We need a remote-controlled firefighting robot: a tracked carrier with a water cannon that goes in where we won't send people, such as tank farms, warehouses and tunnels full of smoke. Fire brigades and plant fire crews order them one at a time, about forty a year in all, and each wants its own lamps, radios and colours, so it must be easy to alter and to mend. It's a middle-priced machine: cost counts, but not ahead of getting home again. It has no pump of its own. An engine or hydrant feeds it through size 80 hoses, whose couplings screw onto G2 1/2 threads.

The cannon has to throw 80 litres a second at 10 bar, on pipework good for 16 bar. I want at least 50 degrees of sweep to each side and level to 60 degrees up, 100 degrees of sweep in 15 seconds, and jet to fog in 10. If the power dies, someone must be able to aim it by hand. It should bolt on by a DN100 PN16 flange, so that a customer can fit another cannon.

It should do 1.5 m/s, tow two charged hoses of 40 m each, carry 300 kg, stand still on a 40 degree slope and clear rubble 150 mm high. Keep it within 2.8 m long, 1.5 m wide and 1.5 m high, and aim for 700 kg. A call lasts two hours, a quarter of it driving. It gets soaked and works close to flames, so it has to cool itself while it has water. The operator needs to see ahead and all round, and wants a gas warning. Add a place for 30 kg of couplings and hand tools.

---

## What the jet and the slope ask

- **Recoil.** At 10 bar water leaves at √(2 × 10⁶ / 1000) = 44.7 m/s, so 80 kg/s pushes back with 3.6 kN.
- **Weight.** The parts add up to about 800 kg, an estimate until one is weighed. With 300 kg on board that is 10.8 kN.
- **Slope.** 10.8 × sin 40° = 6.9 kN along the ground.
- **Towing.** 80 m of full hose at 5.5 kg/m and a friction of 0.5 drags with 2.2 kN. Rolling adds about 0.9 kN.
- **Turning on the spot.** 0.6 × 10.8 × 1.53 / 4 / 1.13 = 2.2 kN in each track. Tracks that grip at 0.84, as the slope asks, take 3.1 kN, or 3.5 with rolling, still under the drive's peak of 4.1.

## Water down the middle, drives in the sides

The cannon stands on the nose and the hoses enter at the tail, so one main pipe runs low along the hull. A battery lies on each side of it. Side boxes 138 mm wide, between bay wall and hull side, hold the track drives in front and the inlets behind.

| Choice | Taken | Alternative | Why it loses |
|---|---|---|---|
| Energy | Two 51.2 V, 80 Ah packs | Diesel engine | It needs air, and smoke starves it |
| Sprockets | Front | Rear | The 478 mm drive unit would need the room of the inlet elbows |
| Motor | Lengthwise, on a bevel gearbox | In line with the sprocket | 115 + 275 mm inward from y 439 ends at y 49, inside the 114.3 mm pipe under the cannon |
| Main pipe | DN100, 8.7 m/s | DN80, 14.8 m/s | 3.8 times the friction loss |
| Inlets | Four, 5.2 m/s each | Two, 10.4 m/s each | Four times the loss in hose and inlet |
| Cannon axes | Two worm stages | Planetary gear and brake | The barrel's weight can turn it back, so each axis needs a brake as well |

The robot tows two hoses in charged and two flat, to be filled for full flow once it stands. A check valve keeps each unused inlet shut.

## Tracks that pull, hold and give way

Each side has a 3.5 kW motor at 3,500 rpm and a 25:1 gearbox: 9.55 × 25 × 0.9 = 215 N m, with 430 at peak. Nine teeth of 72.5 mm pitch give a radius of 103.8 mm, so 2.1 kN rated, 4.1 kN peak and 1.5 m/s.

The sprocket shaft runs in two 30208 taper bearings. A track pull of 8.6 kN, 55 mm outside the outer one, bends the 40 mm shaft to 75 MPa. Two 10 mm dowels carry the torque: 430 / 0.034 / 2 = 6.3 kN each, 80 MPa in shear.

Eleven wheels a side guide a 150 mm rubber track. With the sprocket in front, the forward pull runs round the rear idler. Its recoil spring is therefore caged at 8.7 kN and yields from 4.3 kN in the track on soft ground, just above the drive's peak.

Three 80 × 40 × 4 box members carry the track frames. If one takes a whole side's 3 g landing, 16.2 kN × 115 mm / 10,750 mm³ = 173 MPa, against 355.

## One swivel, used twice

Pan and tilt share the same housing, spigot, worm pair and actuator, so 40 robots need 80 of each and fewer patterns. The jet's line crosses both axes, so recoil turns neither. At 16 bar the 104 mm seal thrusts with 13.6 kN; the four-point bearing is rated at 65 kN.

| Axis | Needs | Motor and gears give | Structure |
|---|---|---|---|
| Track, each | 360 N m to hold 40° | Brake 32 × 25 = 800 N m | Gearbox 450 N m |
| Pan | About 115 N m on a 40° slope (estimate) | 0.38 × 2,048 × 0.23 = 180 N m | Key presses the wheel's bronze with 73 MPa at the 280 N m limit |
| Tilt | 24 × 9.81 × 0.25 = 59 N m, plus seals | 180 N m | The same |
| Nozzle sleeve | Drag of two O-rings, to be measured | 2,500 N | End stops in the actuator |

Lead angles of 4.9 and 4.3 degrees should lock both worms without a brake. The price is an efficiency of 23%, which a 120 W motor can afford. A lever frees the motor stage and a handwheel turns the main worm.

The nozzle's ring gap is 6.4 mm, or 1,955 mm². With a flow coefficient of 0.92 it passes 80 L/s.

## Materials and processes for forty a year

| Pieces | Material | Process | What it asks of the shape |
|---|---|---|---|
| Hull, hood, skirts, basket | S235, mostly 1.5 to 3 mm | Laser, brake | Flat blanks, straight bends, clinch nuts |
| Tail panel | DC01 | Punch, brake | Louvres from one tool |
| Track frames, cross members | S355 | Laser, saw | Threads drilled in jigs |
| Hull pipes | 304 | Saw, weld to bought fittings | Seams open all round on the bench |
| Gooseneck, barrel | 304 | Sand casting | Bends of 108 to 125 mm radius on 124 mm pipe are too tight for a tube bender |
| Swivel housings, gear cases, cans | A356 | Sand casting, machining | 1.2° draft, 2.5 mm stock |
| Spigots, muzzle, DN100 flanges | 304 | Turning | Spigot seats cut after welding; eight holes drilled in each flange |
| Main and motor worms; their wheels | 42CrMo4; bronze | Turning; hobbing | Each worm laps its own wheel |
| Wheels | PA6 rollers, 6061 hubs | Turning | Three pins per hub hold when the nylon swells |
| Electrics' shelf and roof | 5052 | Laser, brake | Lifts out whole |

Tracks, motors, gearboxes, brakes, bearings, batteries, radios, cameras, gas detector and nozzle actuator are bought.

## Keeping current and water apart

The packs stand the same way round, joined plus to plus and minus to minus. They feed a 400 A isolator, a 355 A fuse and a contactor that the stop button drops. Controllers, converters, fuses and radios stand between a shelf and a drip roof, and every lead that leaves unplugs or unbolts. The cannon's cable hangs in a loop that allows for the full sweep. Four hoses from the main pipe feed sprays at the front cover and tail, and two nozzles sit on the pipe under the cannon.

## Building and mending it

1. Weld the pipework, threading the bay walls on before the outer elbows; then close the hull, pressure-test the pipes and coat it all.
2. Slide each drive unit through its bay wall and along its rail; fit shaft and sprocket.
3. Bolt on the track frames, then fit tracks and skirts.
4. Fit the packs, then the wired shelf and its roof.
5. Fit covers, roof camera and basket.
6. Bolt the cannon's lower swivel to the flange, then fit gooseneck, barrel and nozzle.

With a skirt off, a spanner reaches both tension nuts. With the front cover off, both brakes can be released by hand for towing.

## Check against the brief

| Target | Verdict |
|---|---|
| 80 L/s at 10 bar | By calculation; to be tested |
| 16 bar | Main pipe 1.6 × 114.3 / 6 = 30 MPa; to be pressure-tested |
| Sweep and elevation | Met by the joints: 60° each side, 0 to 70°. Full flow far to the side needs the softer tracks, or the robot slews |
| 100° in 15 s; fog in 10 s | Met: 11.4 s; 40 mm at 6 mm/s = 6.7 s |
| Aiming by hand | By calculation on both axes: about 115 / 64 / 0.48 = 3.7 N m, or 79 N at the handwheel's rim; to be tried in gloves |
| DN100 PN16, G2 1/2 | Met: both flanges are 22 mm thick, as a standard plate flange is; 15.9 mm plate would be 6 mm short. The bolts are 70 mm long, and the driving camera's pillar is short enough to clear the lower flange |
| 1.5 m/s | Met by calculation: 1.52 |
| Two charged hoses | 3.1 kN, plus 0.4 for two flat ones at 1 kg/m, against 4.1 rated; to be tested |
| 300 kg payload | Missed in part: the structure is sized for it, but there is no load bed; one must go over the hood, with the roof camera raised to see over the load and tipping worked out |
| 40° slope | Missed: brakes and gearboxes hold, but at the grip of 0.6 taken for turning it slides. It needs softer, faster-wearing tracks; trials must find a rubber that grips at 0.84 |
| 150 mm rubble | Met under the 900 mm wide hull: 205. The skirts end at 150; hung to 109 to cover more of the wheels, they would catch by 41. Missed close beside the tracks, where axle nuts stand at about 90 and the idler links at 75. Will the buyer take that, or pay for bigger wheels? |
| Size | Met as drawn: 2.49 × 1.34 × 1.31 m; load, raised camera and any bigger wheels must stay within 1.5 m of height |
| 700 kg | Missed: about 800; will the buyer take that and what the changes add? |
| Two hours | About 5.3 of 8.2 kWh; to be tested |
| Heat and soaking | To be tested |
| View and gas warning | Met: driving camera, turning roof camera, gas detector. Light alone fails in thick smoke, so both cameras also see heat, which costs more: its waves of 8 to 14 µm pass soot grains that are mostly under 1 µm. How far they see in smoke and spray is to be tested |
| 30 kg of tools | Load met: at 3 g, 0.88 kN × 96 / 120 = 0.7 kN on the side basket's six M8 bolts, against 8 kN for one even in class 4.6. Its 16 litres must be tried with a crew's own set |
| Own lamps, radios and colours | Met: headlamps hang on two M6 bolts each, behind a 4 A fuse, radios on M5 screws, and paint sets the colours |
| Middle price, forty a year | Not costed, which must be done before release; no process needs a long run |

Weak spots still open:

- Peak current is 315 A and the packs give 320. Seeing heat takes the cameras 7 W, or 0.2 A, of that gap; whether the motor valve fits in as well must be checked. Two packs never share evenly, so the controllers' limits must come down or stronger packs go in.
- The idler spring has only 4% in hand over the drive's peak. Springs vary by more, so each must be measured and its nuts set for 8.7 kN.
- Nylon rollers limit how long it can stand on hot debris. A test must find that time; if it is too short to get home, the rollers must be metal.

## Not yet for a full jet aside, wet tiles or gas

- Unladen, the recoil needs a grip of 3.6 / 7.9 = 0.46 straight ahead, so the robot may slide on wet tiles. Swept 60° aside, it also slews the robot about a point 0.5 m behind the tracks' middle: 3.6 kN × sin 60° × 1.45 m / (7.9 kN × 0.84 m mean radius) = 0.68, and the part of the recoil that pushes straight back adds to that. At the 0.6 taken for turning that fails even on dry ground, so the softer tracks are needed here too. A motion sensor must then throttle the jet through a motor valve; water hammer has to be worked out.
- The vented hull is not explosion-proof; the gas detector only warns. Tank farms are therefore missed: everything electric must be explosion-protected there, at a price and weight still open.

The model that follows still lacks the load bed with its raised camera, the softer tracks, the motion sensor with its motor valve and the explosion protection; all of them hold up its release.

design.py (build123d, millimetres) builds the pieces and their assembly, and ends with product, the parts list, where each made piece names the folder of its shop programs. Its other words: bodies: what moves as one, the first standing still; joins: how the copies of a body hold; joints: a tree, each at 0 in the pose drawn; stops: copies that meet at the end of a range; loops: pins that close a linkage; couples: gears, screws, belts and cables; followers: pushed along until they touch; springs: their two ends; cables: drawn only; order: each copy with the way it comes from, and how far; show: about six seconds of the product at work; bends: pressed aside as the other moves; yearly: how many are made in a year; spec: the ratings, loads, sizes and flows of such a product; drives: what moves each axis; tools: tool points with their payload; tolerances: datums, sizes and fits that matter, by piece. Part 1 of 6:

FILE: design.py
"""Tracked firefighting robot with a remote-controlled water monitor. x runs to the tail, y to the robot's right; the origin lies under the pan axis."""
import functools
import math
from collections import namedtuple

from build123d import *


# ---------------------------------------------------------------- sizes
# Stock gauges, and the inside bend radius of each
T_VENT, T_COVER, T_DECK, T_RETAINER, T_BAR, T_FRAME, T_PAD, T_FLANGE, T_HEAVY = 1.52, 1.9, 3.04, 4.76, 6.35, 7.94, 12.7, 15.88, 19.05
BEND = {T_VENT: 2, T_COVER: 2, T_DECK: 4}
PITCH = {3: 0.5, 4: 0.7, 5: 0.8, 6: 1, 8: 1.25, 10: 1.5, 12: 1.75, 16: 2}
CLEAR = {3: 3.4, 4: 4.5, 5: 5.5, 6: 6.6, 8: 9, 10: 11, 12: 12.5, 16: 18}
CLINCH = {4: (5.4, 7.9, 2), 5: (6.4, 8.7, 2), 6: (8.7, 11, 4)}  # self-clinching nuts: the hole in the sheet, the diameter and the height of the body
WASHERS = {6: (6.4, 12, 1.6), 8: (8.4, 16, 1.6), 10: (10.5, 20, 2), 12: (13, 24, 2.5), 16: (17, 30, 3)}  # ISO 7089: bore, outside, thickness
SIDES = {"left": -1, "right": 1}
WELD_PLAY = 0.3  # a hole is this much wider than what is welded into it
DRAFT, STOCK = 1.2, 2.5  # of the sand castings

# Hull
HULL_Y, BAY_Y = 450, 309  # outer faces of the hull sides and of the bay walls
SIDE_IN, BAY_IN = HULL_Y - T_DECK, BAY_Y - T_DECK
BOX_Y, BOX_W = (SIDE_IN + BAY_Y) / 2, SIDE_IN - BAY_Y  # middle and width of a side box
NOSE_X, TAIL_X, BELLY_Z, DECK_Z, SHOULDER_Z = -120, 1745, 205, 597, 745
FLOOR_Z, CHIN_Z, BROW_Z, TAIL_Z = BELLY_Z + T_DECK, 300, 508, 605
BELLY_LINE = [(TAIL_X, BELLY_Z), (NOSE_X + CHIN_Z - BELLY_Z, BELLY_Z), (NOSE_X, CHIN_Z)]
NOSE_LINE = [(NOSE_X, CHIN_Z + 2.2), (NOSE_X, BROW_Z), (-33, DECK_Z), (990, DECK_Z)]
SHOULDER_LINE = [NOSE_LINE[-1], (1118, SHOULDER_Z), (1595, SHOULDER_Z), (TAIL_X, TAIL_Z), (TAIL_X, FLOOR_Z)]
WELL_X, WELL_Z = 280, 415
COAMING = 18  # the bay walls stand this far above the deck and take the hood's screws
CROSS_X, CROSS_W, CROSS_H, CROSS_WALL = (400, 800, 1200), 80, 40, 4
CROSS_Z = FLOOR_Z + CROSS_H / 2
CROSS_BOLTS = [(x, z) for x in (-42, 42) for z in (-32, 32)]
HATCH_X, HATCH_SCREWS = 88, [(x, y) for x in (-73, 0, 73) for y in (-39, 39)]
BUMPER_BOLTS = [(y, z) for y in (347, 400) for z in (320, 412)]
RAIL_L, RAIL_WALL = 640, 2
BUMPER_X, RAIL, RAIL_Z, LAMP_Y, LAMP_W, LUG_Y = NOSE_X - T_BAR, 30, 392, 208, 130, (361, 386)
LAMP_AT = (-152, 345)
FRONT_CAMERA = (-85, 90)
CAMERA_EYES = ((-14, 16), (10, 22))  # both cameras see light and heat: each eye's place across the face, and its diameter
EYE_Y, EYE_Z = 205, 262
LOOM_AT = (60, 140)  # the gland of the monitor's cable
CHARGER_AT = (1300, 665)  # the charging socket, in the right side
DOUBLER_X = 160  # a thick plate lines the nose of each side as far as this and carries the drive
SCUPPERS = [(x, y) for x in (200, 600, 1000, 1400) for y in (-BOX_Y, 0, BOX_Y)]  # let out what the vents let in
Grommet = namedtuple("Grommet", "hole bore outside bead")  # pushed in from one side, bead first
LAMP_GROMMET, SHELF_GROMMET, BLIND_GROMMET, BLIND_Z = Grommet(20, 15, 25, 21.8), Grommet(60, 52, 68, 63), Grommet(12, 0, 16, 13.6), 475
AERIAL_GROMMET = Grommet(12, 7, 16, 13.6)
WELD_NUT_HOLE = 10.5  # for the collar of a DIN 929 M8
STUD_HOLE, SPRAY_HOLE = 16.5, 12.3  # for M16 and M12 studs that a nut holds from behind

# Waterway in the hull: DN100 main, DN65 inlets with a G2 1/2 thread
MAIN_D, MAIN_WALL, MAIN_R, TEE = 114.3, 3, 101.6, 105  # short-radius elbow and equal tee to ASME B16.9
INLET_D, INLET_WALL, INLET_R, INLET_X, INLET_Y, STUB_END = 76.1, 3, 63.5, 1650, 390, 1785
MAIN_Z = FLOOR_Z + CROSS_H + MAIN_D / 2
# Each header takes its lower inlet through an eccentric reducer on its end, and its upper inlet through its one branch
CONE_L, CONE_ENDS, CONE_OFFSET = 102, (15, 24), Vector((MAIN_D - INLET_D) / 2, 0, 0).rotate(Axis.Y, 30)
HEADER_X, INLET_Z = INLET_X - CONE_OFFSET.X, (MAIN_Z + CONE_OFFSET.Z, MAIN_Z + CONE_OFFSET.Z + 2 * INLET_R)
HEADER_END, BRANCH_Y, NIPPLE_IN = INLET_Y - INLET_R - CONE_L, 165, 38.5
INLET_PIPE_L = INLET_Y - BRANCH_Y - 2 * INLET_R
CROSSINGS = [(INLET_X, INLET_Z[0]), (INLET_X - INLET_PIPE_L, INLET_Z[1])]  # where the inlets pass the bay wall
UNION, UNION_L, BULKHEAD_L, HOSE_END_L = (12, 1.5), 7, 20, 32  # the spray hoses' unions, ISO 8434-1 size 6 L: thread, its length in the nut
SOCKET_D, SOCKET_L, SOCKET_PROUD, DRAIN_X = 20, 12, 3, 1000  # welded sockets for the sprays and the drain valve
VALVE_D, VALVE_L, VALVE_LIFT, VALVE_CLIP = 62, 24, 14, (65, 2.15, 5)  # a check valve in each inlet, behind a DIN 472 circlip: its groove, and the bore beyond
FLANGE_D, FLANGE_PCD, FLANGE_TOP, FLANGE_T, GASKET, GASKET_FREE = 220, 180, 587, 22, 2, 2.5  # DN100 PN16
PEDESTAL_TOP = FLANGE_TOP - 2 * FLANGE_T - GASKET
PEDESTAL_PORTS = (440, 488)

# Running gear
TRACK_Y, TRACK_W, TRACK_PITCH, CARCASS, LUG, HORN = 565, 150, 72.5, 14, 14, 24
WHEEL_R, SPROCKET_R, TOOTH_R, SPROCKET_TEETH = 72, 94, 114, 9
SPROCKET_AT, AXLE_Z = (-8, 452), LUG + CARCASS + WHEEL_R
ROAD = [(188 + 325 * k, AXLE_Z) for k in range(5)]
TOP = [(267, 462), (681, 429), (1099, 392)]
FRONT, PIVOT, IDLER = (80, 267), (1530, 347), (1718, AXLE_Z)
AXLE_THREAD = 31
FRAME_GAP = 63  # from the track's middle to each frame plate
FRAME_OUT = FRAME_GAP + T_FRAME
LINK_IN, LINK_W, LINK_L = 71.5, 46, math.dist(PIVOT, IDLER)
FRAME_Y = TRACK_Y - FRAME_OUT
POSTS = [(177, 364), (275, 165), (1249, 332), (1404, 170)]
RETAINER_SCREWS = [(-14, 30), (14, 30)]
FRAME_TOP, GUARD_L = [(140, 468), (1424, 364)], 236
SKIRT_Y, SKIRT_LIP = 659, 12
SKIRT = [(99, 462), (56, 389), (209, 150), (665, 150), (685, 185), (1190, 185), (1218, 150), (1599, 150), (1617, 191), (1497, 347)]  # it clears rubble 150 high
STRUT_PIN = ((PIVOT[0] + IDLER[0]) / 2, (PIVOT[1] + IDLER[1]) / 2)  # tension strut
STRUT_L, TRUNNION_D, TRUNNION_FLAT, TRUNNION_NUT_FLAT, TRUNNION_SEAT = 320, 50, 17, 21, 83
BAR_D, BAR_FLAT, BAR_SEAT, JOURNAL_D, GUIDE_FLANGE = 42, 18, 30, 16, 6
TRUNNION = (STRUT_PIN[0] - STRUT_L, STRUT_PIN[1])
TENSION_SPRING = dict(wire=16, outer=80, active_coils=8.2, free_length=224, fitted_length=196)  # caged at 8.7 kN, which the drive's 4.1 kN in the track cannot overcome
# The idler sinks 18 as it recoils: it yields from 4.3 kN in the track on soft ground, and from 6.3 kN on hard ground, where it lifts the tail
IDLER_SWING = 6  # full recoil frees 27 mm of track; riding over the sprocket's teeth takes 43
# With the skirt off, a 24 mm spanner swings 60 degrees on each tension nut: through a window of the outer frame plate, and through a notch in its tail
TENSION_NUTS = (TRUNNION[0] - TRUNNION_NUT_FLAT, TRUNNION[0] + TRUNNION_FLAT + T_BAR + TENSION_SPRING["fitted_length"] + GUIDE_FLANGE)  # their bearing faces
SPANNER_Z, SPANNER_WINDOW, SPANNER_NOTCH = (TRUNNION[1] - 58, TRUNNION[1] + 58), (TENSION_NUTS[0] - 55, TENSION_NUTS[0]), TENSION_NUTS[1] - 8

# Track drive, along its axis outward from the hull side
SPROCKET_IN = TRACK_Y - HULL_Y - T_HEAVY / 2
DRIVE_PCD, DRIVE_PILOT, HUB_D, HUB_AT, HUB_PCD, CAP_T = 128, 100, 95, 88, 68, 16
SHAFT_THREAD = (40, 1.5, -1, 9.5)  # diameter, pitch, from, to
SHAFT_RELIEF = (37.7, 12.5)  # diameter and end of the thread's relief: it runs on under the inner cone, and leaves the nut 2.5 to take up
TAPER = (40, 80, 19.75)  # 30208
TAPER_AT = (10 + TAPER[2], 50)  # the shoulders of the outer rings
DRIVE_KEY = (10, 8, 70, -60)  # width, height, length, middle
REDUCER_W, REDUCER_END, MOTOR_AXIS, MOTOR_SQUARE, MOTOR_L, DRIVE_RATIO = 115, 123, -79, 120, 220, 25
DRIVE_WALL, BRAKE_D, BRAKE_L, BRAKE_PCD = T_DECK + T_FRAME, 148, 54.9, 132
SPROCKET_BORE, DOWEL_D, DOWEL_IN = 45, 10, 12  # two dowels carry the sprocket's torque
DOWEL_ANGLE, DOWEL_SLOT = 30, (11, 10.1)  # they stand in radial slots of the sprocket (length, width), and the pilot centres it
SHAFT_SEAL, SHAFT_SEAL_AT, REDUCER_HALF, MOTOR_PCD, MOTOR_RIBS = (55, 85, 8), 75, 80, 130, 36
# The drive unit slides in on a rail. A fan in the rail's leg blows forward under it, up round the gearbox and back along the motor's ribs
RAIL_W, RAIL_FRONT, DRIVE_FAN_Z = BOX_W - T_FRAME, -50, 305
RAIL_Y = BAY_Y + RAIL_W / 2
Fan = namedtuple("Fan", "size depth holes")
FAN, DRIVE_FAN = Fan(120, 38, 105), Fan(92, 38, 82.5)

# Monitor: one swivel and one actuator serve both pan and tilt
PAN_Z, TILT_X, TILT_Y, TILT_Z, TILT_WORM, ELEVATION = 720, -210, 160, 812, 55, 6
# The jet's 70 degrees begin at level, so that the nozzle actuator passes over the deck and its screws even with both axes on their hard stops
TILT_RANGE, PAN_RANGE = (0, 70), 60  # elevation of the jet; pan to each side
OVERRUN = {"pan": (2, 2), "tilt": (2, 1)}  # the hard stops lie this far beyond the limit switches; the upper one keeps the drawn-back sleeve off the tilt's switch can
SWINGS = {"pan": [-PAN_RANGE, PAN_RANGE], "tilt": [a - ELEVATION for a in TILT_RANGE]}
SPIGOT_END, CAP_TOP, NECK_D, NECK_TOP, CAP_PCD, COVER_PCD, BODY_D, BODY_BOTTOM, BODY_TOP = -52, 85, 164, 74, 152, 183, 194, -33, 30
SWIVEL_BEARING, SWIVEL_BEARING_AT = (110, 140, 16), (-36, 25)  # a floating 61822 below; above, a four-point bearing that takes the water's 13.6 kN
WORM_Y, TUBE_D, TUBE_END, MOUNT_X, MOUNT, MOUNT_BOLT, END_CAP_PCD = -95, 58, -74, 127, 90, 33, 50
# throat: the hollow that the worm laps into each flank; the hob cannot sink a deep one
Stage = namedtuple("Stage", "module teeth centres helix face backlash throat pressure", defaults=[0, 20])
MAIN_STAGE = Stage(2.5, 64, -WORM_Y, 4.9, 24, 0.15, 0.13, 14.5)  # contact ratio 2.4: two teeth always bear, each over 7.7, with 440 MPa at the rated torque and 235 under the barrel's weight
FIRST_STAGE = Stage(1.5, 32, 34, 4.3, 14, 0.06, 0.14)  # hobbed tight, since lapping opens the play; one tooth bears over 5.5, with 385 MPa at the rated torque
COUNT_STAGE = Stage(1, 24, 22, 2.9, 8, 0.2)  # the hand shaft turns the position transmitter 331 degrees from stop to stop, by motor or by hand
SWIVEL_KEY = (8, 7, 32, 2)
RISER_D, RISER_WALL, RISER_L = 130, 8, PAN_Z + SPIGOT_END - FLANGE_TOP
CAN_X = 203  # the actuator's origin, along the worm
CASE_FACE, CASE_END, CASE_TOP, CASE_SIDE, CASE_BARREL, CASE_PCD = MOUNT_X - CAN_X, 72, 53, 50, 80, 71
FIRST_X, LEVER_AT, LEVER_THROW, LEVER_SWING, LEVER_DROOP, LEVER_BOSS = 9, (23, -32), 6.5, 40, 13, 60
DOG_PCD, CLUTCH_AT, CLUTCH_L = 29, 18, 20  # pin clutch
CLUTCH_SPRING = dict(wire=2.2, outer=22, active_coils=5, free_length=42, fitted_length=32)
CLUTCH_KEY = (5, 5, 16, 29)
CAN_D, CAN_RIM, CAN_PCD, CAN_JOINT, CAN_TOP, CAN_WALL = 146, 158, 162, 122, 168, 5
CAN_SCREWS = [(-16, 28), (34, -28), (34, 28)]
COUNT_AT, COUNT_BORE, COUNT_FLOOR, MOTOR_EARS = (-12.5, -COUNT_STAGE.centres), 27, -7, (FIRST_X - 27, FIRST_X + 27)
TRANSMITTER_D, TRANSMITTER_EARS, TRANSMITTER_SHAFT, TRANSMITTER_FLAT = 42, (52, 120), 8, 3.5  # ears: their span and bearing
PIPE_D, PIPE_WALL, ELBOW_R, GAUGE_Y, BOX_BOSSES, BOX_X = 124, 6, 125, 185, (150, 218), 74
CROWN_Z, RETURN_Y = PAN_Z + CAP_TOP + ELBOW_R, TILT_Y + CAP_TOP
RETURN_R = math.hypot(TILT_X, CROWN_Z - TILT_Z) / 2
# Along the barrel, from the tilt axis
BARREL_R, BARREL_END, MUZZLE_D, NOZZLE_AT, NOZZLE_D, NOZZLE_THREAD = TILT_Y + SPIGOT_END, 222, 110, 232, 130, (112, 2, 20)
VANES, VANE_R, STEM_D, BAFFLE_AT, BAFFLE_TOP = (252, 330), 51.8, 16, 395, 416
SLEEVE_D, SLEEVE_AT, TRIM_AT, LIP_AT, STROKE, SLEEVE_SEALS = 167, 262, 415, 433, 20, (326, 346)
ROD_Y, LUG_AT, LUG_ANGLE, LUG_FOOT, SADDLE_AT, SADDLE_Y, SADDLE_SCREW = 112, 305, 18, 8, 146, 90, 34

# Hood, front cover and tail panel
HOOD_LINE = [(541, DECK_Z), (559, 765), (724, 866), (1030, 908), (1303, 1030), (1497, 1030), (1594, SHOULDER_Z + 2)]
HOOD_CREASE = 969
COVER_LINE, COVER_CREASE = [(WELL_X, DECK_Z), (295, 646), (549, 692)], 642
HOOD_SCREWS = [(587, DECK_Z + 9), (940, DECK_Z + 9), (1170, SHOULDER_Z + 9), (1371, SHOULDER_Z + 9)]  # the last is driven between gas detector and aerial
COVER_SCREWS, SPRAY_AT = [(315, DECK_Z + 9), (519, DECK_Z + 9)], (418, 628)
VENT_EDGE, VENT_LAND = 9, 17  # from a vent panel's edge to its screws, and to the window behind it
Vent = namedtuple("Vent", "outline between hole pitch")  # screws stand at the corners, and evenly along the edges: one for each time that an edge stands in "between"
VENTS = {"Side vent": Vent([(578, 619), (964, 622), (1060, 727), (1118, 877), (1096, 895), (790, 779), (655, 777), (588, 738)], (0, 4), 14, 28),
         "Shoulder vent": Vent([(1112, 780), (1540, 780), (1492, 932), (1157, 927)], (0, 2), 14, 28),
         "Front vent": Vent([(14, -283), (112, -283), (182, -250), (182, 250), (112, 283), (14, 283)], (2, 5), 12, 26),
         "Roof vent": Vent([(36, -205), (115, -268), (262, -212), (262, 212), (115, 268), (36, 205)], (2, 5), 12, 26),
         "Tail vent": Vent([(38, -240), (72, -273), (264, -273), (264, 273), (72, 273), (38, 240)], (2, 2, 2, 5, 5, 5), 12, 26),
         "Cover vent": Vent([(35, -205), (105, -205), (150, -125), (232, -110), (232, 110), (150, 125), (105, 205), (35, 205)], (7,), 12, 26)}
PANEL_BOTTOM, PANEL_SCREW_Y, PANEL_WINDOW_Y = 345, 292, 276
LOUVRE, LOUVRE_Z = (440, 18, 7), [378 + 28 * k for k in range(8)]  # length, width, height
STROBES = [(y, z) for y in (-255, 255) for z in (420, 540)]
STROBE_SCREWS = (-42, 42)
SWITCH_PLATE = ((22, -235), (142, -40))  # down the slope, across
SWITCHES = {"Battery meter": (54, -137), "Key switch": (106, -175), "Stop button": (106, -100)}
ISOLATOR_AT, SWITCH_HOLE = (96, 5), 22.5
ISOLATOR_BODY, ISOLATOR_POLES, ISOLATOR_BOOT = (68, 46), (-19, 19), (28, 84)  # behind the panel: diameter and depth of its body, its M12 studs, and their boots
CAMERA_X, CAMERA_TILT, CAMERA_SEAM, CAMERA_R, CAMERA_PCD, CAMERA_GLAND = 1375, 145, 60, 65, 152, (1470, -45)
WHIP_AT, GAS_AT, BEACON_AT, AERIAL_AT, AERIAL_BLOCK = (1443, -225), (1293, -372), (1545, -375), (1447, 385), (76, 50, 3)
TAIL_SPRAY_Z = 492

# Basket, on the left side
BASKET_Y, BASKET_Z, BASKET_H, BASKET_SLOT = -474, 583, 150, (12, 106, 28)  # slot: width, length, pitch
BASKET_LINE = [(1566, BASKET_Y), (1566, -618), (922, -618), (819, -573), (819, BASKET_Y)]
BASKET_BOLTS, BRACKET_BOLTS = [(x, z) for z in (688, 716) for x in (1169, 1355, 1540)], [(x, z) for z in (530, 557) for x in (945, 1229, 1513)]
BASKET_FEET = [(x, y) for x in (980, 1500) for y in (-510, -580)]
BASKET_CORNER, BASKET_RAIL = 20, (1130, 1590, 735)  # the wall's inside radius; the ends and the height of the strip that shuts the gap to the hull
BRACKET_X, BRACKET_Y, BRACKET_BOTTOM, GUSSET_X = (830, 1562), -600, 510, (905, 1550)

# Batteries and electrics
BATTERY, BATTERY_AT, POLE_D, BATTERY_FEET = (680, 212, 240), (1050, 183), 28, [(x, y) for x in (-358, 358) for y in (-70, 70)]
POLE_X, POLE_Y = BATTERY[0] / 2 - 60, {"minus": -40, "plus": 40}  # both packs stand the same way round: minus to the robot's left, plus to its right
# Shelf and drip roof make a box round the electrics that no falling water enters: air comes in through its floor and leaves by the fans, under the eaves
SHELF_X, SHELF_Y, SHELF_Z, SHELF_RIM, SHELF_LIP, LIP_Z = (600, 1500), 293, 560, 40, 28, 743
SHELF_TOP, AIR_SLOTS, EAVES = SHELF_Z + T_DECK, range(650, 900, 35), (30, 55)
LEDGE_X, LEDGE_W, LEDGE_REACH, LEDGE_HOLE = (645, 1470), 40, 50, 35
SHELF_SCREWS = [(x, s * (BAY_IN - LEDGE_HOLE)) for x in LEDGE_X for s in SIDES.values()]
DRIP_SCREWS = [(x, y) for x in (SHELF_X[0] - 17, SHELF_X[1] + 17) for y in (-200, 200)]
FLOOR_GROMMETS, WALL_GROMMETS = [(1010, -240), (1010, 240)], [(0, -160, 612), (0, 160, 612), (1, -185, 675), (1, 185, 675)]  # in a wall: front (0) or rear (1), y, z
PLUG_L, PLUG_KINDS = 42, {"Bulkhead plug": (22, "Panel nut"), "Monitor plug": (22, "Panel nut"), "Camera plug": (22, "Panel nut"), "Aerial plug": (16, "Nut M16x1")}  # thread and nut
PLUGS = {"LAMPS": ("Bulkhead plug", 0, -60, 595), "Monitor": ("Monitor plug", 0, -20, 595), "FANS": ("Bulkhead plug", 0, 20, 595), "front": ("Camera plug", 0, 60, 595),
         "Stop button and key": ("Bulkhead plug", 1, -255, 595), "Gas detector": ("Bulkhead plug", 1, -255, 633), "BEACON": ("Bulkhead plug", 1, -255, 671), "whip": ("Aerial plug", 1, -255, 709),
         "STROBES": ("Bulkhead plug", 1, 255, 620), "roof": ("Camera plug", 1, 255, 709)}
Module = namedtuple("Module", "size spots finned ports")  # a port: the way that it faces, its place along that face, the cable's diameter
FRONT_FACE, REAR_FACE, LEFT_FACE, RIGHT_FACE, TOP_FACE = (-1, 0, 0), (1, 0, 0), (0, -1, 0), (0, 1, 0), (0, 0, 1)
MODULES = {"Motor controller": Module((190, 140, 64), [(745, -160), (745, 160)], True, {"phases": (FRONT_FACE, -12, 16), "encoder": (FRONT_FACE, 6, 6), "brake": (FRONT_FACE, 18, 5), "minus": (REAR_FACE, -26, 12), "plus": (REAR_FACE, 0, 12), "CAN": (REAR_FACE, 26, 6), "CAN out": (REAR_FACE, 46, 6)}),
           "Contactor": Module((70, 64, 72), [(1200, -185)], False, {"in": (TOP_FACE, 22, 16), "left": (TOP_FACE, -22, 12), "right": (TOP_FACE, 0, 12), "coil": (LEFT_FACE, -18, 5), "return": (LEFT_FACE, 18, 5)}),
           "Main fuse": Module((120, 70, 40), [(1400, -185)], False, {"in": (TOP_FACE, 36, 16), "out": (TOP_FACE, -36, 16), "12 V": (RIGHT_FACE, -50, 6), "control": (RIGHT_FACE, -28, 6), "24 V": (RIGHT_FACE, 0, 9), "charge": (RIGHT_FACE, 40, 10), "key": (LEFT_FACE, 20, 5), "coil": (LEFT_FACE, -40, 5), "minus": (FRONT_FACE, 20, 8)}),
           "Converter 24 V": Module((150, 90, 50), [(1215, 215)], True, {"in": (LEFT_FACE, 55, 9), "out": (LEFT_FACE, -55, 8)}),
           "Control converter": Module((90, 70, 32), [(1250, 0)], True, {"in": (REAR_FACE, 0, 6), "out": (FRONT_FACE, 0, 6)}),
           "Converter 12 V": Module((90, 70, 32), [(1250, -80)], True, {"in": (REAR_FACE, 0, 6), "out": (FRONT_FACE, 0, 6)}),
           "Radio": Module((120, 84, 34), [(1410, 20)], True, {"whip": (TOP_FACE, 20, 5), "data": (TOP_FACE, -40, 7)}),
           "Network switch": Module((110, 70, 34), [(1410, 118)], False, {"12 V": (TOP_FACE, -39, 6), "front": (TOP_FACE, -13, 6), "radio": (TOP_FACE, 13, 6), "roof": (TOP_FACE, 39, 6)}),
           "Video radio": Module((120, 84, 40), [(1410, 215)], True, {"data": (TOP_FACE, -40, 6), "left": (TOP_FACE, 10, 5), "right": (TOP_FACE, 30, 5)})}
FAN_Y, FAN_Z = (-75, 75), 650
ENCLOSURE, LID, CONTROL_BOX_X = (228, 140, 62), 16, 1000
ENCLOSURE_FEET = [(y - sum(BOX_BOSSES) / 2, 0) for y in BOX_BOSSES]
LID_SCREWS, BOARD_SCREWS = [(x, y) for x in (-104, 104) for y in (-60, 60)], [(x, y) for x in (-75, 0, 75) for y in (-40, 40)]
BOARD, BOARD_Z, GLAND_Z, GLAND_X, POLE = (160, 90, 1.6), 14, 38, (-60, 0, 60), 5.08
GLAND_REACH, CONDUIT_WAYS = 6, (4.5, -4.5)  # from a gland's seat in to the end of the sheath; the two cables in the conduit elbow
# screw terminals: the place along the board, and the edge, toward the glands (1) or away from them (-1)
CONTROL_TERMINALS = {"LAMPS": (POLE / 2 - 60, 1), "STROBES": (POLE / 2 - 41, 1), "BEACON": (POLE / 2 - 22, 1), "FANS": (POLE / 2 + 14, 1), "12 V": (33, 1), "24 V": (48, 1),
                     "Stop button and key": (-61, -1), "Gas detector": (-40, -1), "Video": (-17, -1), "Radio": (18, -1), "Drives": (38, -1), "Monitor link": (56, -1)}
MONITOR_TERMINALS = {"PAN motor": (-54, 1), "TILT motor": (-17, 1), "NOZZLE motor": (20, 1), "24 V": (42, 1), "Link": (60, 1), "Pan transmitter": (-52, -1), "Tilt transmitter": (-22, -1), "End switches": (22, -1)}


# ---------------------------------------------------------------- drawing aids
def ring(count, pcd, start=0):
    return [(pcd / 2 * math.cos(a := math.radians(start + 360 * k / count)), pcd / 2 * math.sin(a)) for k in range(count)]


def spot(origin, z=(0, 0, 1), x=None):
    return Location(Plane(origin, x_dir=x, z_dir=z))


def side(y):
    """The plane at y in which x and z are drawn; it faces the robot's left."""
    return Plane.XZ.offset(-y)


def across(x):
    """The plane at x in which y and z are drawn; it faces the tail."""
    return Plane.YZ.offset(x)


def slope(line, k):
    """The outer face of a bent strip after its corner k: drawn along the line and across the robot."""
    (x0, z0), (x1, z1) = line[k][:2], line[k + 1][:2]
    return Plane((x0, 0, z0), x_dir=(x1 - x0, 0, z1 - z0), z_dir=(z0 - z1, 0, x1 - x0))


def rectangle(x0, y0, x1, y1, r=0):
    return [(x0, y0, r), (x1, y0, r), (x1, y1, r), (x0, y1, r)]


def centred(length, width, r=0, x=0, y=0):
    return rectangle(x - length / 2, y - width / 2, x + length / 2, y + width / 2, r)


def rounded(points, r):
    return [(*p[:2], r) for p in points]


def wire(points):
    """A closed outline through (x, y); a third number rounds that corner or, if negative, chamfers it."""
    corners, edges = [], []
    for k, p in enumerate(points):
        at, size = Vector(*p[:2]), p[2] if len(p) > 2 else 0
        a, b = ((Vector(*q[:2]) - at).normalized() for q in (points[k - 1], points[(k + 1) % len(points)]))
        half = math.radians(a.get_angle(b)) / 2
        back = size / math.tan(half) if size > 0 else -size
        corners.append((at + a * back, at + (a + b).normalized() * (size / math.sin(half) - size) if size > 0 else None, at + b * back))
    for k, (start, middle, end) in enumerate(corners):
        for p, q in ((corners[k - 1][2], start), (start, end)):
            if (q - p).length > 1e-6:
                edges.append(Edge.make_three_point_arc(p, middle, q) if p is start and middle is not None else Edge.make_line(p, q))
    return Wire(edges)


def sketch(plane, outline, cutouts=(), holes=()):
    """An outline (or a diameter) less cutouts and round holes (x, y, d)."""
    circle = lambda x, y, d: Wire.make_circle(d / 2, Plane((x, y, 0)))
    with BuildSketch() as drawn:
        add(Face(wire(outline) if isinstance(outline, list) else circle(0, 0, outline), [*map(wire, cutouts), *(circle(*h) for h in holes)]))
    return plane * drawn.sketch


def plate(plane, thickness, outline, cutouts=(), holes=(), mode=Mode.ADD):
    extrude(sketch(plane, outline, cutouts, holes), thickness, dir=plane.z_dir, mode=mode)


def pierce(plane, depth, cutouts=(), holes=()):
    """Cuts outlines and round holes square into the face that lies in the plane."""
    faces = [Face(wire(c)) for c in cutouts] + [Face(Wire.make_circle(d / 2, Plane((x, y, 0)))) for x, y, d in holes]
    extrude([plane.offset(1) * f for f in faces], depth + 2, dir=-plane.z_dir, mode=Mode.SUBTRACT)


def turned(profile, plane=Plane.XY, mode=Mode.ADD):
    """Revolves a profile (radius, height) about the plane's normal."""
    revolve(sketch(Plane(plane.origin, x_dir=plane.x_dir, z_dir=-plane.y_dir), profile), Axis(plane.origin, plane.z_dir), mode=mode)


def rod(plane, d, start, end, bore=0, mode=Mode.ADD):
    turned(rectangle(bore / 2, start, d / 2, end), plane, mode)


def shifted(line, by, closed=False):
    """The line moved to its right."""
    points, out = [Vector(*p[:2]) for p in line], []
    right = lambda a, b: Vector((b - a).Y, -(b - a).X).normalized()
    for k, p in enumerate(points):
        normals = [right(points[k - 1], p)] * (closed or k > 0) + [right(p, points[(k + 1) % len(points)])] * (closed or k < len(points) - 1)
        mean = (normals[0] + normals[-1]).normalized()
        out.append(tuple(p + mean * (by / mean.dot(normals[0])))[:2])
    return out


def bends(line, t, face=0, radius=None):
    """The line's corners with the radii that a strip t thick to its right has on this face (0) or on the other (1)."""
    turns_right = lambda a, b, c: (b[0] - a[0]) * (c[1] - b[1]) < (b[1] - a[1]) * (c[0] - b[0])
    points = shifted(line, t * face)
    return [points[0], *((*points[k], (radius or BEND[t]) + t * (turns_right(*line[k - 1:k + 2]) != face)) for k in range(1, len(line) - 1)), points[-1]]


def bent(plane, width, line, t, radius=None):
    """A strip from the brake: its metal lies to the right of the line."""
    plate(plane, width, bends(line, t, 0, radius) + bends(line, t, 1, radius)[::-1])


def flange(plane, t, a, b, angle, outline, cutouts=(), holes=()):
    """Bends a flange off the edge a to b of a plate, on the left of that edge; its outline is drawn from a, beyond the bend."""
    a, b = plane.from_local_coords(a), plane.from_local_coords(b)
    start = Plane(a, x_dir=b - a, z_dir=plane.z_dir)
    hinge = Axis(a + plane.z_dir * (t + BEND[t] if angle > 0 else -BEND[t]), (b - a) * angle)
    revolve(sketch(Plane(a, x_dir=b - a, z_dir=-start.y_dir), rectangle(0, 0, (b - a).length, t)), hinge, abs(angle))
    origin, along, normal = (Vector(Vertex(a + v).rotate(hinge, abs(angle))) for v in (Vector(), start.x_dir, start.z_dir))
    plate(Plane(origin, x_dir=along - origin, z_dir=normal - origin), t, outline, cutouts, holes)


def x_at(line, k, z):
    (x0, z0), (x1, z1) = line[k][:2], line[k + 1][:2]
    return x0 + (x1 - x0) * (z - z0) / (z1 - z0)


def sized(points, d):
    return [(*p[:2], d) for p in points]


Drilling = namedtuple("Drilling", "at along d depth pitch blind ream")


def drillings(plane, points, d, depth, tap=False, blind=False, ream=False):
    """Holes into the face that lies in the plane; tap is True for a coarse thread, or the pitch."""
    return [Drilling(plane.from_local_coords(p), -plane.z_dir, d, depth, PITCH[d] if tap is True else tap, blind, ream) for p in points]


def clinched(plane, points, size, t):
    """Holes for self-clinching nuts, which stand behind a sheet whose face lies in the plane."""
    return drillings(plane, points, CLINCH[size][0], t)


def drill(holes):
    """A blind hole ends in the drill's point, three pitches under its thread."""
    tools = []
    for h in holes:
        core, end = (h.d - h.pitch) / 2, h.depth + 3 * h.pitch
        foot = [(core, h.depth)] * bool(h.pitch) + [(core, end), (0, end + 0.6 * core)] if h.blind else [(0, h.depth)]
        profile = Face(wire([(0, -0.5), (h.d / 2, -0.5), *[(h.d / 2, h.depth)] * (bool(h.pitch) or not h.blind), *foot]))
        tools.append(spot(h.at, h.along) * Solid.revolve(Plane.XZ * profile, 360, Axis.Z))
    add(tools, mode=Mode.SUBTRACT)


def keyseat(key, shaft_d):
    """A DIN 6885 seat on the +x side of a shaft along z: the plane of its floor, and its outline."""
    width, height, length, middle = key
    return across(shaft_d / 2 - math.ceil(height / 2 + 0.1)), centred(width, length, width / 2, 0, middle)


def keyway(key, bore):
    """How far the broached way reaches from the axis."""
    return bore / 2 + key[1] - math.ceil(key[1] / 2 + 0.1) + 0.3


def turned_piece(profile, holes=()):
    with BuildPart() as piece:
        turned(profile)
        if holes:
            drill(holes)
    return piece.part


def flat_piece(plane, thickness, outline, cutouts=(), holes=(), drilled=()):
    with BuildPart() as piece:
        plate(plane, thickness, outline, cutouts, holes)
        if drilled:
            drill(drilled)
    return piece.part


def pipe_bend(plane, d, wall, radius, angle):
    """A bend that leaves the plane's origin along its normal and turns toward its x."""
    revolve(sketch(plane, d, holes=[(0, 0, d - 2 * wall)] if wall else ()), Axis(plane.origin + plane.x_dir * radius, plane.y_dir), angle)


def level(z):
    return Plane.XY.offset(z)


def under(z):
    """The plane at z, seen from below."""
    return Plane((0, 0, z), x_dir=(1, 0, 0), z_dir=(0, 0, -1))


# ---------------------------------------------------------------- hull
def hull_top():
    return bends(NOSE_LINE, T_DECK)[1:-1], bends(SHOULDER_LINE, T_DECK)[1:-1]


DRIVE_HOLES = [(*SPROCKET_AT, DRIVE_PILOT + 0.3), *((SPROCKET_AT[0] + x, SPROCKET_AT[1] + z, CLEAR[10]) for x, z in ring(6, DRIVE_PCD, 30))]
CROSS_WINDOWS = [centred(CROSS_W + WELD_PLAY, CROSS_H + WELD_PLAY, 1, x, CROSS_Z) for x in CROSS_X]


def make_hull_side(s):
    nose, shoulder = hull_top()
    holes = sized(BASKET_BOLTS + BRACKET_BOLTS, WELD_NUT_HOLE) if s < 0 else [(*CHARGER_AT, SWITCH_HOLE)]
    return flat_piece(side(0), T_DECK, [*bends(BELLY_LINE, T_DECK), *nose, NOSE_LINE[-1], *shoulder], CROSS_WINDOWS, DRIVE_HOLES + holes)


def make_doubler():
    outline = shifted([(DOUBLER_X, BELLY_Z), *BELLY_LINE[1:], *NOSE_LINE[1:3], (DOUBLER_X, DECK_Z)], T_DECK + WELD_PLAY / 2)
    return flat_piece(side(0), T_FRAME, rounded(outline, 6), holes=DRIVE_HOLES)


def make_bay_wall():
    nose, shoulder = hull_top()
    belly = bends(BELLY_LINE, T_DECK, 1)
    half, top = CROSS_W / 2 + 0.3, FLOOR_Z + CROSS_H + 0.3
    notches = [p for x in CROSS_X[::-1] for p in ((x + half, FLOOR_Z), (x + half, top), (x - half, top), (x - half, FLOOR_Z))]
    coaming = [(300, DECK_Z), (300, DECK_Z + COAMING, 3), (982, DECK_Z + COAMING, 10), (1110, SHOULDER_Z + COAMING, 10), (1570, SHOULDER_Z + COAMING, 3), (1570, SHOULDER_Z)]
    windows = [rectangle(286, 355, 830, 552, 20), rectangle(1250, 620, 1585, 715, 20), rectangle(900, 290, 1490, 520, 30), rectangle(1600, 465, 1720, 585, 20)]  # for the drive, the looms, the spray hose and its union
    holes = sized(CROSSINGS, INLET_D + WELD_PLAY) + sized(HOOD_SCREWS + COVER_SCREWS, CLINCH[5][0])
    return flat_piece(side(0), T_DECK, [belly[0], *notches, *belly[1:], (NOSE_X, belly[-1][1]), *nose, *coaming, *shoulder[1:]], windows, holes)


def make_belly():
    with BuildPart() as belly:
        bent(side(SIDE_IN), 2 * SIDE_IN, BELLY_LINE, T_DECK)
        pierce(level(FLOOR_Z), T_DECK, holes=[(*at, 32 if at == (DRAIN_X, 0) else 12) for at in SCUPPERS])
    return belly.part


HATCH_NUTS = clinched(level(DECK_Z), [(HATCH_X + x, y) for x, y in HATCH_SCREWS], 6, T_DECK)


def make_nose_strip(s):
    with BuildPart() as strip:
        bent(side(BOX_W / 2), BOX_W, NOSE_LINE, T_DECK)
        pierce(level(DECK_Z), T_DECK, [centred(126, 56, 10, HATCH_X)])
        pierce(across(NOSE_X + T_DECK), T_DECK, holes=[(s * (y - BOX_Y), z, CLEAR[10]) for y, z in BUMPER_BOLTS] + [(0, BLIND_Z, BLIND_GROMMET.hole)])
        drill(HATCH_NUTS)
    return strip.part


def make_shoulder_strip(s):
    with BuildPart() as strip:
        bent(side(s * BOX_Y + BOX_W / 2), BOX_W, SHOULDER_LINE, T_DECK)
        pierce(across(TAIL_X), T_DECK, holes=[(s * INLET_Y, z, INLET_D + WELD_PLAY) for z in INLET_Z] + [(s * INLET_Y, TAIL_SPRAY_Z, SPRAY_HOLE)])
        pierce(level(SHOULDER_Z), T_DECK, holes=[(AERIAL_AT[0], s * AERIAL_AT[1], AERIAL_GROMMET.hole)] + sized([GAS_AT, BEACON_AT], STUD_HOLE) * (s < 0))
    return strip.part


FRONT_CAMERA_FEET = [(FRONT_CAMERA[0], FRONT_CAMERA[1] + y) for y in (-22, 22)]
SPARE_FOOT = (FRONT_CAMERA[0], -120)  # a bolt shuts this spare thread
WELL_NUTS = clinched(level(WELL_Z), [*FRONT_CAMERA_FEET, SPARE_FOOT], 6, T_DECK)


def make_well():
    with BuildPart() as well:
        bent(side(BAY_IN), 2 * BAY_IN, [NOSE_LINE[0], (NOSE_X, WELL_Z), (WELL_X, WELL_Z), (WELL_X, DECK_Z - 1)], T_DECK)
        pierce(level(WELL_Z), T_DECK, holes=[(0, 0, MAIN_D + WELD_PLAY), (*FRONT_CAMERA, 10), (*LOOM_AT, 25.3)])
        pierce(across(WELL_X + T_DECK), T_DECK, [centred(8, 46, 4, 20 * k, 505) for k in range(-11, 12)])
        pierce(across(NOSE_X + T_DECK), T_DECK, holes=[(s * LAMP_Y, LAMP_AT[1], LAMP_GROMMET.hole) for s in SIDES.values()])
        drill(WELL_NUTS)
    return well.part


TAIL_LINE = SHOULDER_LINE[2:]
TAIL_SLOPE = slope(TAIL_LINE, 0)
PANEL_SCREWS = [(plane, [(u, y) for u in along for y in (-PANEL_SCREW_Y, PANEL_SCREW_Y)]) for plane, along in ((TAIL_SLOPE, (22, 175)), (slope(TAIL_LINE, 1), (45, 242)))]
TAIL_NUTS = [h for plane, points in PANEL_SCREWS for h in clinched(plane, points, 5, T_DECK)]


def make_tail_plate():
    with BuildPart() as tail:
        bent(side(BAY_IN), 2 * BAY_IN, TAIL_LINE, T_DECK)
        pierce(TAIL_SLOPE, T_DECK, [rectangle(16, -PANEL_WINDOW_Y, 175, PANEL_WINDOW_Y, 10), centred(6, HOOD_TAB_W + 2)])
        pierce(across(TAIL_X), T_DECK, [rectangle(-PANEL_WINDOW_Y, PANEL_BOTTOM + 16, PANEL_WINDOW_Y, TAIL_Z - 16, 10)], [(s * EYE_Y, EYE_Z, CLEAR[12]) for s in SIDES.values()])
        drill(TAIL_NUTS)
    return tail.part


TOW_TAPS = drillings(across(TAIL_X - T_DECK), [(s * EYE_Y, EYE_Z) for s in SIDES.values()], 12, T_FLANGE, tap=True)


def make_tow_beam():
    return flat_piece(across(TAIL_X - T_DECK - T_FLANGE), T_FLANGE, centred(2 * BAY_IN, 50, 0, 0, EYE_Z), drilled=TOW_TAPS)


def box_tube(plane, length, width, height, wall):
    plate(plane, length, centred(width, height, 2 * wall), [centred(width - 2 * wall, height - 2 * wall, wall)])


def make_cross_member():
    with BuildPart() as member:
        box_tube(side(FRAME_Y - T_PAD), 2 * (FRAME_Y - T_PAD), CROSS_W, CROSS_H, CROSS_WALL)
    return member.part


CROSS_TAPS = drillings(level(T_PAD), CROSS_BOLTS, 10, T_PAD, tap=True)


def make_cross_flange():
    return flat_piece(Plane.XY, T_PAD, centred(112, 92, 10), holes=[(0, 0, 12)], drilled=CROSS_TAPS)


BUMPER_MIDDLE = tuple(sum(b[k] for b in BUMPER_BOLTS) / len(BUMPER_BOLTS) for k in (0, 1))
PAD_TAPS = drillings(level(T_PAD), [(y - BUMPER_MIDDLE[0], z - BUMPER_MIDDLE[1]) for y, z in BUMPER_BOLTS], 10, T_PAD, tap=True)


def make_bumper_pad():
    return flat_piece(Plane.XY, T_PAD, centred(84, 118, 6), drilled=PAD_TAPS)


def make_hatch():
    return flat_piece(Plane.XY, T_DECK, centred(166, 98, 6), holes=sized(HATCH_SCREWS, CLEAR[6]))


def make_bumper():
    half = [(310, 325), (330, 304, 4), (416, 304, 8), (416, 428, 8), (330, 428, 4), (324, RAIL_Z + RAIL)]
    holes = [(s * y, z, CLEAR[10]) for s in SIDES.values() for y, z in BUMPER_BOLTS] + [(s * LAMP_Y, LAMP_AT[1], LAMP_GROMMET.outside + 1) for s in SIDES.values()]
    return flat_piece(across(BUMPER_X), T_BAR, half + [(-p[0], *p[1:]) for p in half[::-1]], holes=holes)


def make_bumper_rail():
    with BuildPart() as rail:
        box_tube(side(RAIL_L / 2), RAIL_L, RAIL, RAIL, RAIL_WALL)
    return rail.part


def hood_bracket(t, width, reach, cheek, cutouts=(), holes=(), cheek_holes=()):
    """A plate that stands out from x = 0 toward the nose, with both sides folded down into cheeks."""
    edge = width / 2 - t - BEND[t]
    plate(level(-t), t, rectangle(-reach, -edge, 0, edge), cutouts, holes)
    flange(level(-t), t, (-reach, edge), (0, edge), -90, [(reach - u, v) for u, v in cheek], holes=[(reach - u, v, d) for u, v, d in cheek_holes])
    flange(level(-t), t, (0, -edge), (-reach, -edge), -90, cheek, holes=cheek_holes)


def make_winch_plate():
    with BuildPart() as bracket:
        hood_bracket(T_DECK, 220, 146, [(0, 0), (146, 0), (146, 14), (30, 58), (0, 58)], [centred(14, 26, 7, -130, s * 56) for s in SIDES.values()],
                     [hole for s in SIDES.values() for hole in ((-57, s * 56, 20), (-130, s * 90, CLEAR[6]))])
    return bracket.part


def make_lamp_hood():
    with BuildPart() as hood:
        hood_bracket(T_COVER, LAMP_W + 2 * T_COVER, 66, [(0, 0), (66, 0), (66, 10), (46, 22), (46, 86), (0, 62)], cheek_holes=[(BUMPER_X - LAMP_AT[0], RAIL_Z - T_COVER - BEND[T_COVER] - LAMP_AT[1], CLEAR[6])])
    return hood.part


def make_tow_lug():
    return flat_piece(side(T_BAR / 2), T_BAR, [(0, -30), (0, 30), (-92, 16, 14), (-92, -16, 14)], holes=[(-74, 0, 14)])


# ---------------------------------------------------------------- waterway in the hull but for the stubs and the pedestal
def make_pipe(d, wall, length, holes=()):
    return turned_piece(rectangle(d / 2 - wall, 0, d / 2, length), holes)


BRANCH = Vector(CROSSINGS[1][0] - HEADER_X, 0, INLET_Z[1] - MAIN_Z)
MAIN_L, HEADER_L, NIPPLE_L = HEADER_X - TEE - MAIN_R, HEADER_END - TEE, BRANCH.length - INLET_R - NIPPLE_IN
PEDESTAL_L = PEDESTAL_TOP - MAIN_Z - MAIN_R
PEDESTAL_HOLES = drillings(Plane((-MAIN_D / 2, 0, 0), x_dir=(0, 1, 0), z_dir=(-1, 0, 0)), [(0, MAIN_Z + MAIN_R - z) for z in PEDESTAL_PORTS], SOCKET_D, MAIN_WALL + 2)
MAIN_TAP_AT = (250, 330, 1250, 1330)
MAIN_HOLES = drillings(across(MAIN_D / 2), [(0, z) for z in MAIN_TAP_AT], SOCKET_D, MAIN_WALL + 2) + drillings(Plane((-MAIN_D / 2, 0, DRAIN_X - MAIN_R), z_dir=(-1, 0, 0)), [(0, 0)], SOCKET_D, MAIN_WALL + 2)

SOCKET = [(0, -SOCKET_L), ((SOCKET_D - WELD_PLAY) / 2, -SOCKET_L, -1), ((SOCKET_D - WELD_PLAY) / 2, 0), (0, 0)]
SOCKET_TAP = drillings(level(0), [(0, 0)], 12, SOCKET_L, tap=1)
BRANCH_D = INLET_D + WELD_PLAY


def make_header():
    with BuildPart() as header:
        rod(Plane.XY, MAIN_D, 0, HEADER_L, MAIN_D - 2 * MAIN_WALL)
        rod(Plane((0, 0, BRANCH_Y - TEE), z_dir=(1, 0, 0)), BRANCH_D, 0, MAIN_D, mode=Mode.SUBTRACT)
    return header.part


def make_pipe_reducer():
    wide, narrow = level(CONE_ENDS[0]), Plane((CONE_OFFSET.length, 0, CONE_L - CONE_ENDS[1]))
    with BuildPart() as reducer:
        for less, mode in ((0, Mode.ADD), (2 * MAIN_WALL, Mode.SUBTRACT)):
            loft([sketch(wide, MAIN_D - less), sketch(narrow, INLET_D - less)], mode=mode)
        rod(wide, MAIN_D, -CONE_ENDS[0], 0, MAIN_D - 2 * MAIN_WALL)
        rod(narrow, INLET_D, 0, CONE_ENDS[1], INLET_D - 2 * INLET_WALL)
    return reducer.part


STUB_L, G2_5 = STUB_END - HEADER_X - INLET_R, (75.18, 2.309)
GROOVE_END = STUB_L - VALVE_CLIP[2]
GROOVE_AT = GROOVE_END - VALVE_CLIP[1]
VALVE_AT = GROOVE_AT - VALVE_L
STUB = [(INLET_D / 2 - INLET_WALL, 0), (INLET_D / 2, 0), (INLET_D / 2, STUB_L - 27), (35.5, STUB_L - 27), (35.5, STUB_L - 21), (G2_5[0] / 2, STUB_L - 21), (G2_5[0] / 2, STUB_L, -1.5), (VALVE_D / 2, STUB_L, -1),
        (VALVE_D / 2, GROOVE_END), (VALVE_CLIP[0] / 2, GROOVE_END), (VALVE_CLIP[0] / 2, GROOVE_AT), (VALVE_D / 2, GROOVE_AT), (VALVE_D / 2, VALVE_AT), (29, VALVE_AT), (29, VALVE_AT - 3), (INLET_D / 2 - INLET_WALL, VALVE_AT - 9)]


def make_valve_body():
    with BuildPart() as body:
        rod(Plane.XY, VALVE_D, 0, VALVE_L, 52)
        for angle in (0, 90):
            plate(Plane.XY.rotated((0, 0, angle)), VALVE_L - 2 - VALVE_LIFT, centred(54, 2))
        rod(Plane.XY, 12, 0, VALVE_L - 2 - VALVE_LIFT)
        rod(Plane.XY, 6.1, 0, VALVE_L, mode=Mode.SUBTRACT)
    return body.part


def make_valve_disc():
    return turned_piece([(0, -6), (27.5, -3), (27.5, 0), (3, 0), (3, VALVE_L - 2), (5, VALVE_L - 2), (5, VALVE_L, -1), (0, VALVE_L)])


def make_elbow(d, wall, radius):
    with BuildPart() as elbow:
        pipe_bend(Plane.XY, d, wall, radius, 90)
    return elbow.part


def make_tee():
    with BuildPart() as tee:
        for d, mode in ((MAIN_D, Mode.ADD), (MAIN_D - 2 * MAIN_WALL, Mode.SUBTRACT)):
            rod(side(0), d, -TEE, TEE, mode=mode)
            rod(across(0), d - 0.2, -TEE, 0, mode=mode)
    return tee.part


def make_pipe_flange():
    return flat_piece(Plane.XY, FLANGE_T, FLANGE_D, holes=[(0, 0, 104), *sized(ring(8, FLANGE_PCD, 22.5), CLEAR[16])])


def make_flange_gasket():
    return flat_piece(Plane.XY, GASKET_FREE, FLANGE_D - 2, holes=[(0, 0, 106), *sized(ring(8, FLANGE_PCD, 22.5), CLEAR[16])])


# ---------------------------------------------------------------- running gear
def retainer_screws(axle, angle):
    return [tuple(Vector(*axle) + Vector(*p).rotate(Axis.Z, angle))[:2] for p in RETAINER_SCREWS]


def frame_edge(x):
    (x0, z0), (x1, z1) = FRAME_TOP
    return z0 + (z1 - z0) * (x - x0) / (x1 - x0)


FIXED_AXLES = [(a, 0) for a in (FRONT, *ROAD)] + [(a, 180) for a in TOP]  # with the way that each retainer points
BUSH_D = 23
FRAME_BORE = drillings(side(-T_FRAME), [PIVOT], BUSH_D, T_FRAME, ream=True)
FRAME_TAPS = drillings(side(-T_FRAME), [p for axle in FIXED_AXLES for p in retainer_screws(*axle)], 6, T_FRAME, tap=True)


def make_frame_plate(outer):
    ears = [p for x, z in TOP for p in ((x - 28, frame_edge(x - 28)), (x - 16, z + 24, 8), (x + 16, z + 24, 8), (x + 28, frame_edge(x + 28)))]
    lobes = [p for x, z in ROAD[::-1] for p in ((x + 36, z), (x + 18, z - 24, 10), (x - 18, z - 24, 10), (x - 36, z))]
    x, z = PIVOT
    tail = [(*FRAME_TOP[1], 8), (1428, 335, 6), (x - 40, 328, 6), (x - 18, z + 22, 14), (x + 22, z + 22, 18)]
    (low, high), (near, far) = SPANNER_Z, SPANNER_WINDOW
    tail += [(x + 22, high + 16, 8), (SPANNER_NOTCH, high, 15), (SPANNER_NOTCH, low)] if outer else [(x + 24, 190, 20)]
    front = [(157, 119, 10), (78, 232, 10), (56, 250, 10), (44, 308, 10), (88, 338, 20), (126, 403, 40), (*FRAME_TOP[0], 14)]
    windows = [[(490, 200, 20), (720, 200, 20), (720, 365, 20), (330, 395, 20), (330, 295, 20), (490, 295, 10)], [(870, 200, 20), (1130, 200, 20), (1130, 330, 20), (870, 355, 20)],
               [(215, 205, 20), (285, 205, 20), (285, 330, 20), (150, 330, 20)]]
    windows += [rectangle(near, low, far, high, 8)] * outer
    holes = [*sized([a for a, _ in FIXED_AXLES], CLEAR[12]), (*TRUNNION, 20.3), *sized(POSTS, 20.3)]
    holes += [(x + u, CROSS_Z + v, 20 if outer else CLEAR[10]) for x in CROSS_X for u, v in CROSS_BOLTS if not (outer and near < x + u < far)]
    return flat_piece(side(0), T_FRAME, ears + tail + lobes[:-2] + [(ROAD[0][0] - 24, AXLE_Z - 24, 14)] + front, windows, holes, FRAME_BORE + FRAME_TAPS * outer)


def make_guard():
    with BuildPart() as guard:
        bent(side(FRAME_GAP), 2 * FRAME_GAP - 0.5, [(-GUARD_L / 2, -30), (-GUARD_L / 2, 0), (GUARD_L / 2, 0), (GUARD_L / 2, -30)], T_DECK)
    return guard.part


POST_D, POST_END = 28, SKIRT_Y - TRACK_Y
POST = [(0, -FRAME_OUT), (10, -FRAME_OUT, -1), (10, -FRAME_GAP), (POST_D / 2, -FRAME_GAP, -0.5), (POST_D / 2, FRAME_GAP, -0.5), (10, FRAME_GAP), (10, POST_END, -1), (0, POST_END)]
POST_TAP = drillings(level(POST_END), [(0, 0)], 8, 18, tap=True, blind=True)
POST_FLAT, POST_FLAT_L = 6, 52  # the last post lies under the recoil spring, which sinks into this flat as the idler folds forward
# A side load goes from the roller to a hub's disc, its inner shoulder, the bearing and a circlip on the axle: it presses the wheel together
WHEEL_BEARING, WHEEL_BEARING_AT, TREAD = (20, 47, 14), 38, (27, 53)  # 6204-2RS
AXLE_CLIP, AXLE_CLIP_AT = (19, 1.3), WHEEL_BEARING_AT + WHEEL_BEARING[2] + 0.5  # the groove for a DIN 471 circlip; the play lets the nylon grow
AXLE_SEAT = 19.97  # 20 g6 once plated: the bearings' standing inner rings slide on it
# Three pins key each hub to the roller. Wet or hot nylon grows off the knurl but draws tight on the pins, which keep it centred
HUB_BOSS, HUB_BOSS_AT, HUB_PIN, HUB_PIN_IN, HUB_PINS = 90, 45, (6, 20), 8, ring(3, 76)
ROLLER_HALF = [(36, TREAD[0]), (WHEEL_R, TREAD[0]), (WHEEL_R, TREAD[1], -1.5), (HUB_BOSS / 2 + 0.3, TREAD[1], -0.5), (HUB_BOSS / 2 + 0.3, HUB_BOSS_AT - 0.2), (28, HUB_BOSS_AT - 0.2, -0.5)]
ROLLER = [(p[0], -p[1], *p[2:]) for p in ROLLER_HALF[::-1]] + ROLLER_HALF
ROLLER_HOLES = [h for face in (level(HUB_BOSS_AT - 0.2), under(0.2 - HUB_BOSS_AT)) for h in drillings(face, HUB_PINS, HUB_PIN[0], HUB_PIN[1] - HUB_PIN_IN + 0.5, blind=True)]
HUB_SPIGOT, HUB_SEAT = 56.1, 46.98  # knurled, and tight in the roller; N7 for the bearing
HUB = [(20.5, WHEEL_BEARING_AT - 4), (HUB_SPIGOT / 2, WHEEL_BEARING_AT - 4, -1), (HUB_SPIGOT / 2, HUB_BOSS_AT), (HUB_BOSS / 2, HUB_BOSS_AT, -0.5), (HUB_BOSS / 2, TREAD[1]), (WHEEL_R - 1.5, TREAD[1]), (WHEEL_R - 1.5, 58, -1),
       (65, 58), (64, 57), (HUB_SEAT / 2, 57, -0.5), (HUB_SEAT / 2, WHEEL_BEARING_AT), (20.5, WHEEL_BEARING_AT)]
HUB_HOLES = drillings(under(HUB_BOSS_AT), HUB_PINS, HUB_PIN[0], HUB_PIN_IN, blind=True)


def axle_profile(shoulder):
    seat, groove, far = AXLE_SEAT / 2, AXLE_CLIP[0] / 2, AXLE_CLIP_AT + AXLE_CLIP[1]
    half = [(12.5, WHEEL_BEARING_AT), (seat, WHEEL_BEARING_AT), (seat, AXLE_CLIP_AT), (groove, AXLE_CLIP_AT), (groove, far), (seat, far), (seat, far + 2), (9.96, far + 4), (9.96, shoulder, -0.5), (6, shoulder), (6, shoulder + AXLE_THREAD, -1), (0, shoulder + AXLE_THREAD)]
    return [(p[0], -p[1], *p[2:]) for p in half[::-1]] + half


def make_retainer():
    return flat_piece(Plane.XY, T_RETAINER, [(-12, -14, 9), (12, -14, 9), (23, 18, 10), (23, 40, 7), (-23, 40, 7), (-23, 18, 10)], holes=[(0, 0, CLEAR[12]), *sized(RETAINER_SCREWS, CLEAR[6])])


LINK_HOLES = drillings(level(T_FRAME), retainer_screws((0, 0), -90) + retainer_screws((LINK_L, 0), 90), 6, T_FRAME, tap=True)


def make_idler_link():
    return flat_piece(Plane.XY, T_FRAME, rectangle(-24, -LINK_W / 2, LINK_L + 20, LINK_W / 2, 12), holes=[(0, 0, CLEAR[12]), (LINK_L, 0, CLEAR[12]), (LINK_L / 2, 0, JOURNAL_D + 0.3)], drilled=LINK_HOLES)


PIN_END = LINK_IN + T_FRAME


def journalled(d, shoulder, journal, end):
    half = [(d / 2, shoulder, -1), (journal / 2, shoulder), (journal / 2, end, -1), (0, end)]
    return [(p[0], -p[1], *p[2:]) for p in half[::-1]] + half


STRUT_BAR, TRUNNION_PROFILE = journalled(BAR_D, LINK_IN - 0.3, JOURNAL_D, PIN_END), journalled(TRUNNION_D, FRAME_GAP - 0.3, 20, FRAME_OUT)
BAR_TAP, TRUNNION_BORE = drillings(across(BAR_FLAT), [(0, 0)], 16, BAR_FLAT + BAR_D / 2, tap=True), drillings(across(TRUNNION_FLAT), [(0, 0)], 16.5, TRUNNION_FLAT + TRUNNION_NUT_FLAT)


def make_strut_bar():
    with BuildPart() as bar:
        turned(STRUT_BAR)
        plate(across(BAR_FLAT), BAR_D, centred(2 * BAR_D, BAR_SEAT), mode=Mode.SUBTRACT)
        drill(BAR_TAP)
    return bar.part


def make_trunnion():
    with BuildPart() as trunnion:
        turned(TRUNNION_PROFILE)
        for x in (TRUNNION_FLAT, -TRUNNION_NUT_FLAT - TRUNNION_D):
            plate(across(x), TRUNNION_D, centred(2 * TRUNNION_D, TRUNNION_SEAT), mode=Mode.SUBTRACT)
        drill(TRUNNION_BORE)
    return trunnion.part


def strut_length(swing):
    return (Vector(*PIVOT) + (Vector(*STRUT_PIN) - Vector(*PIVOT)).rotate(Axis.Z, swing) - Vector(*TRUNNION)).length


GUIDE_L = round(TENSION_SPRING["fitted_length"] - STRUT_L + strut_length(-IDLER_SWING), 2)  # it meets the spring's seat before the spring is solid
GUIDE_STEM, GUIDE_LAND, GUIDE_LAND_L = 37, 46, 25  # a land at each end of the stem centres the spring's end coils
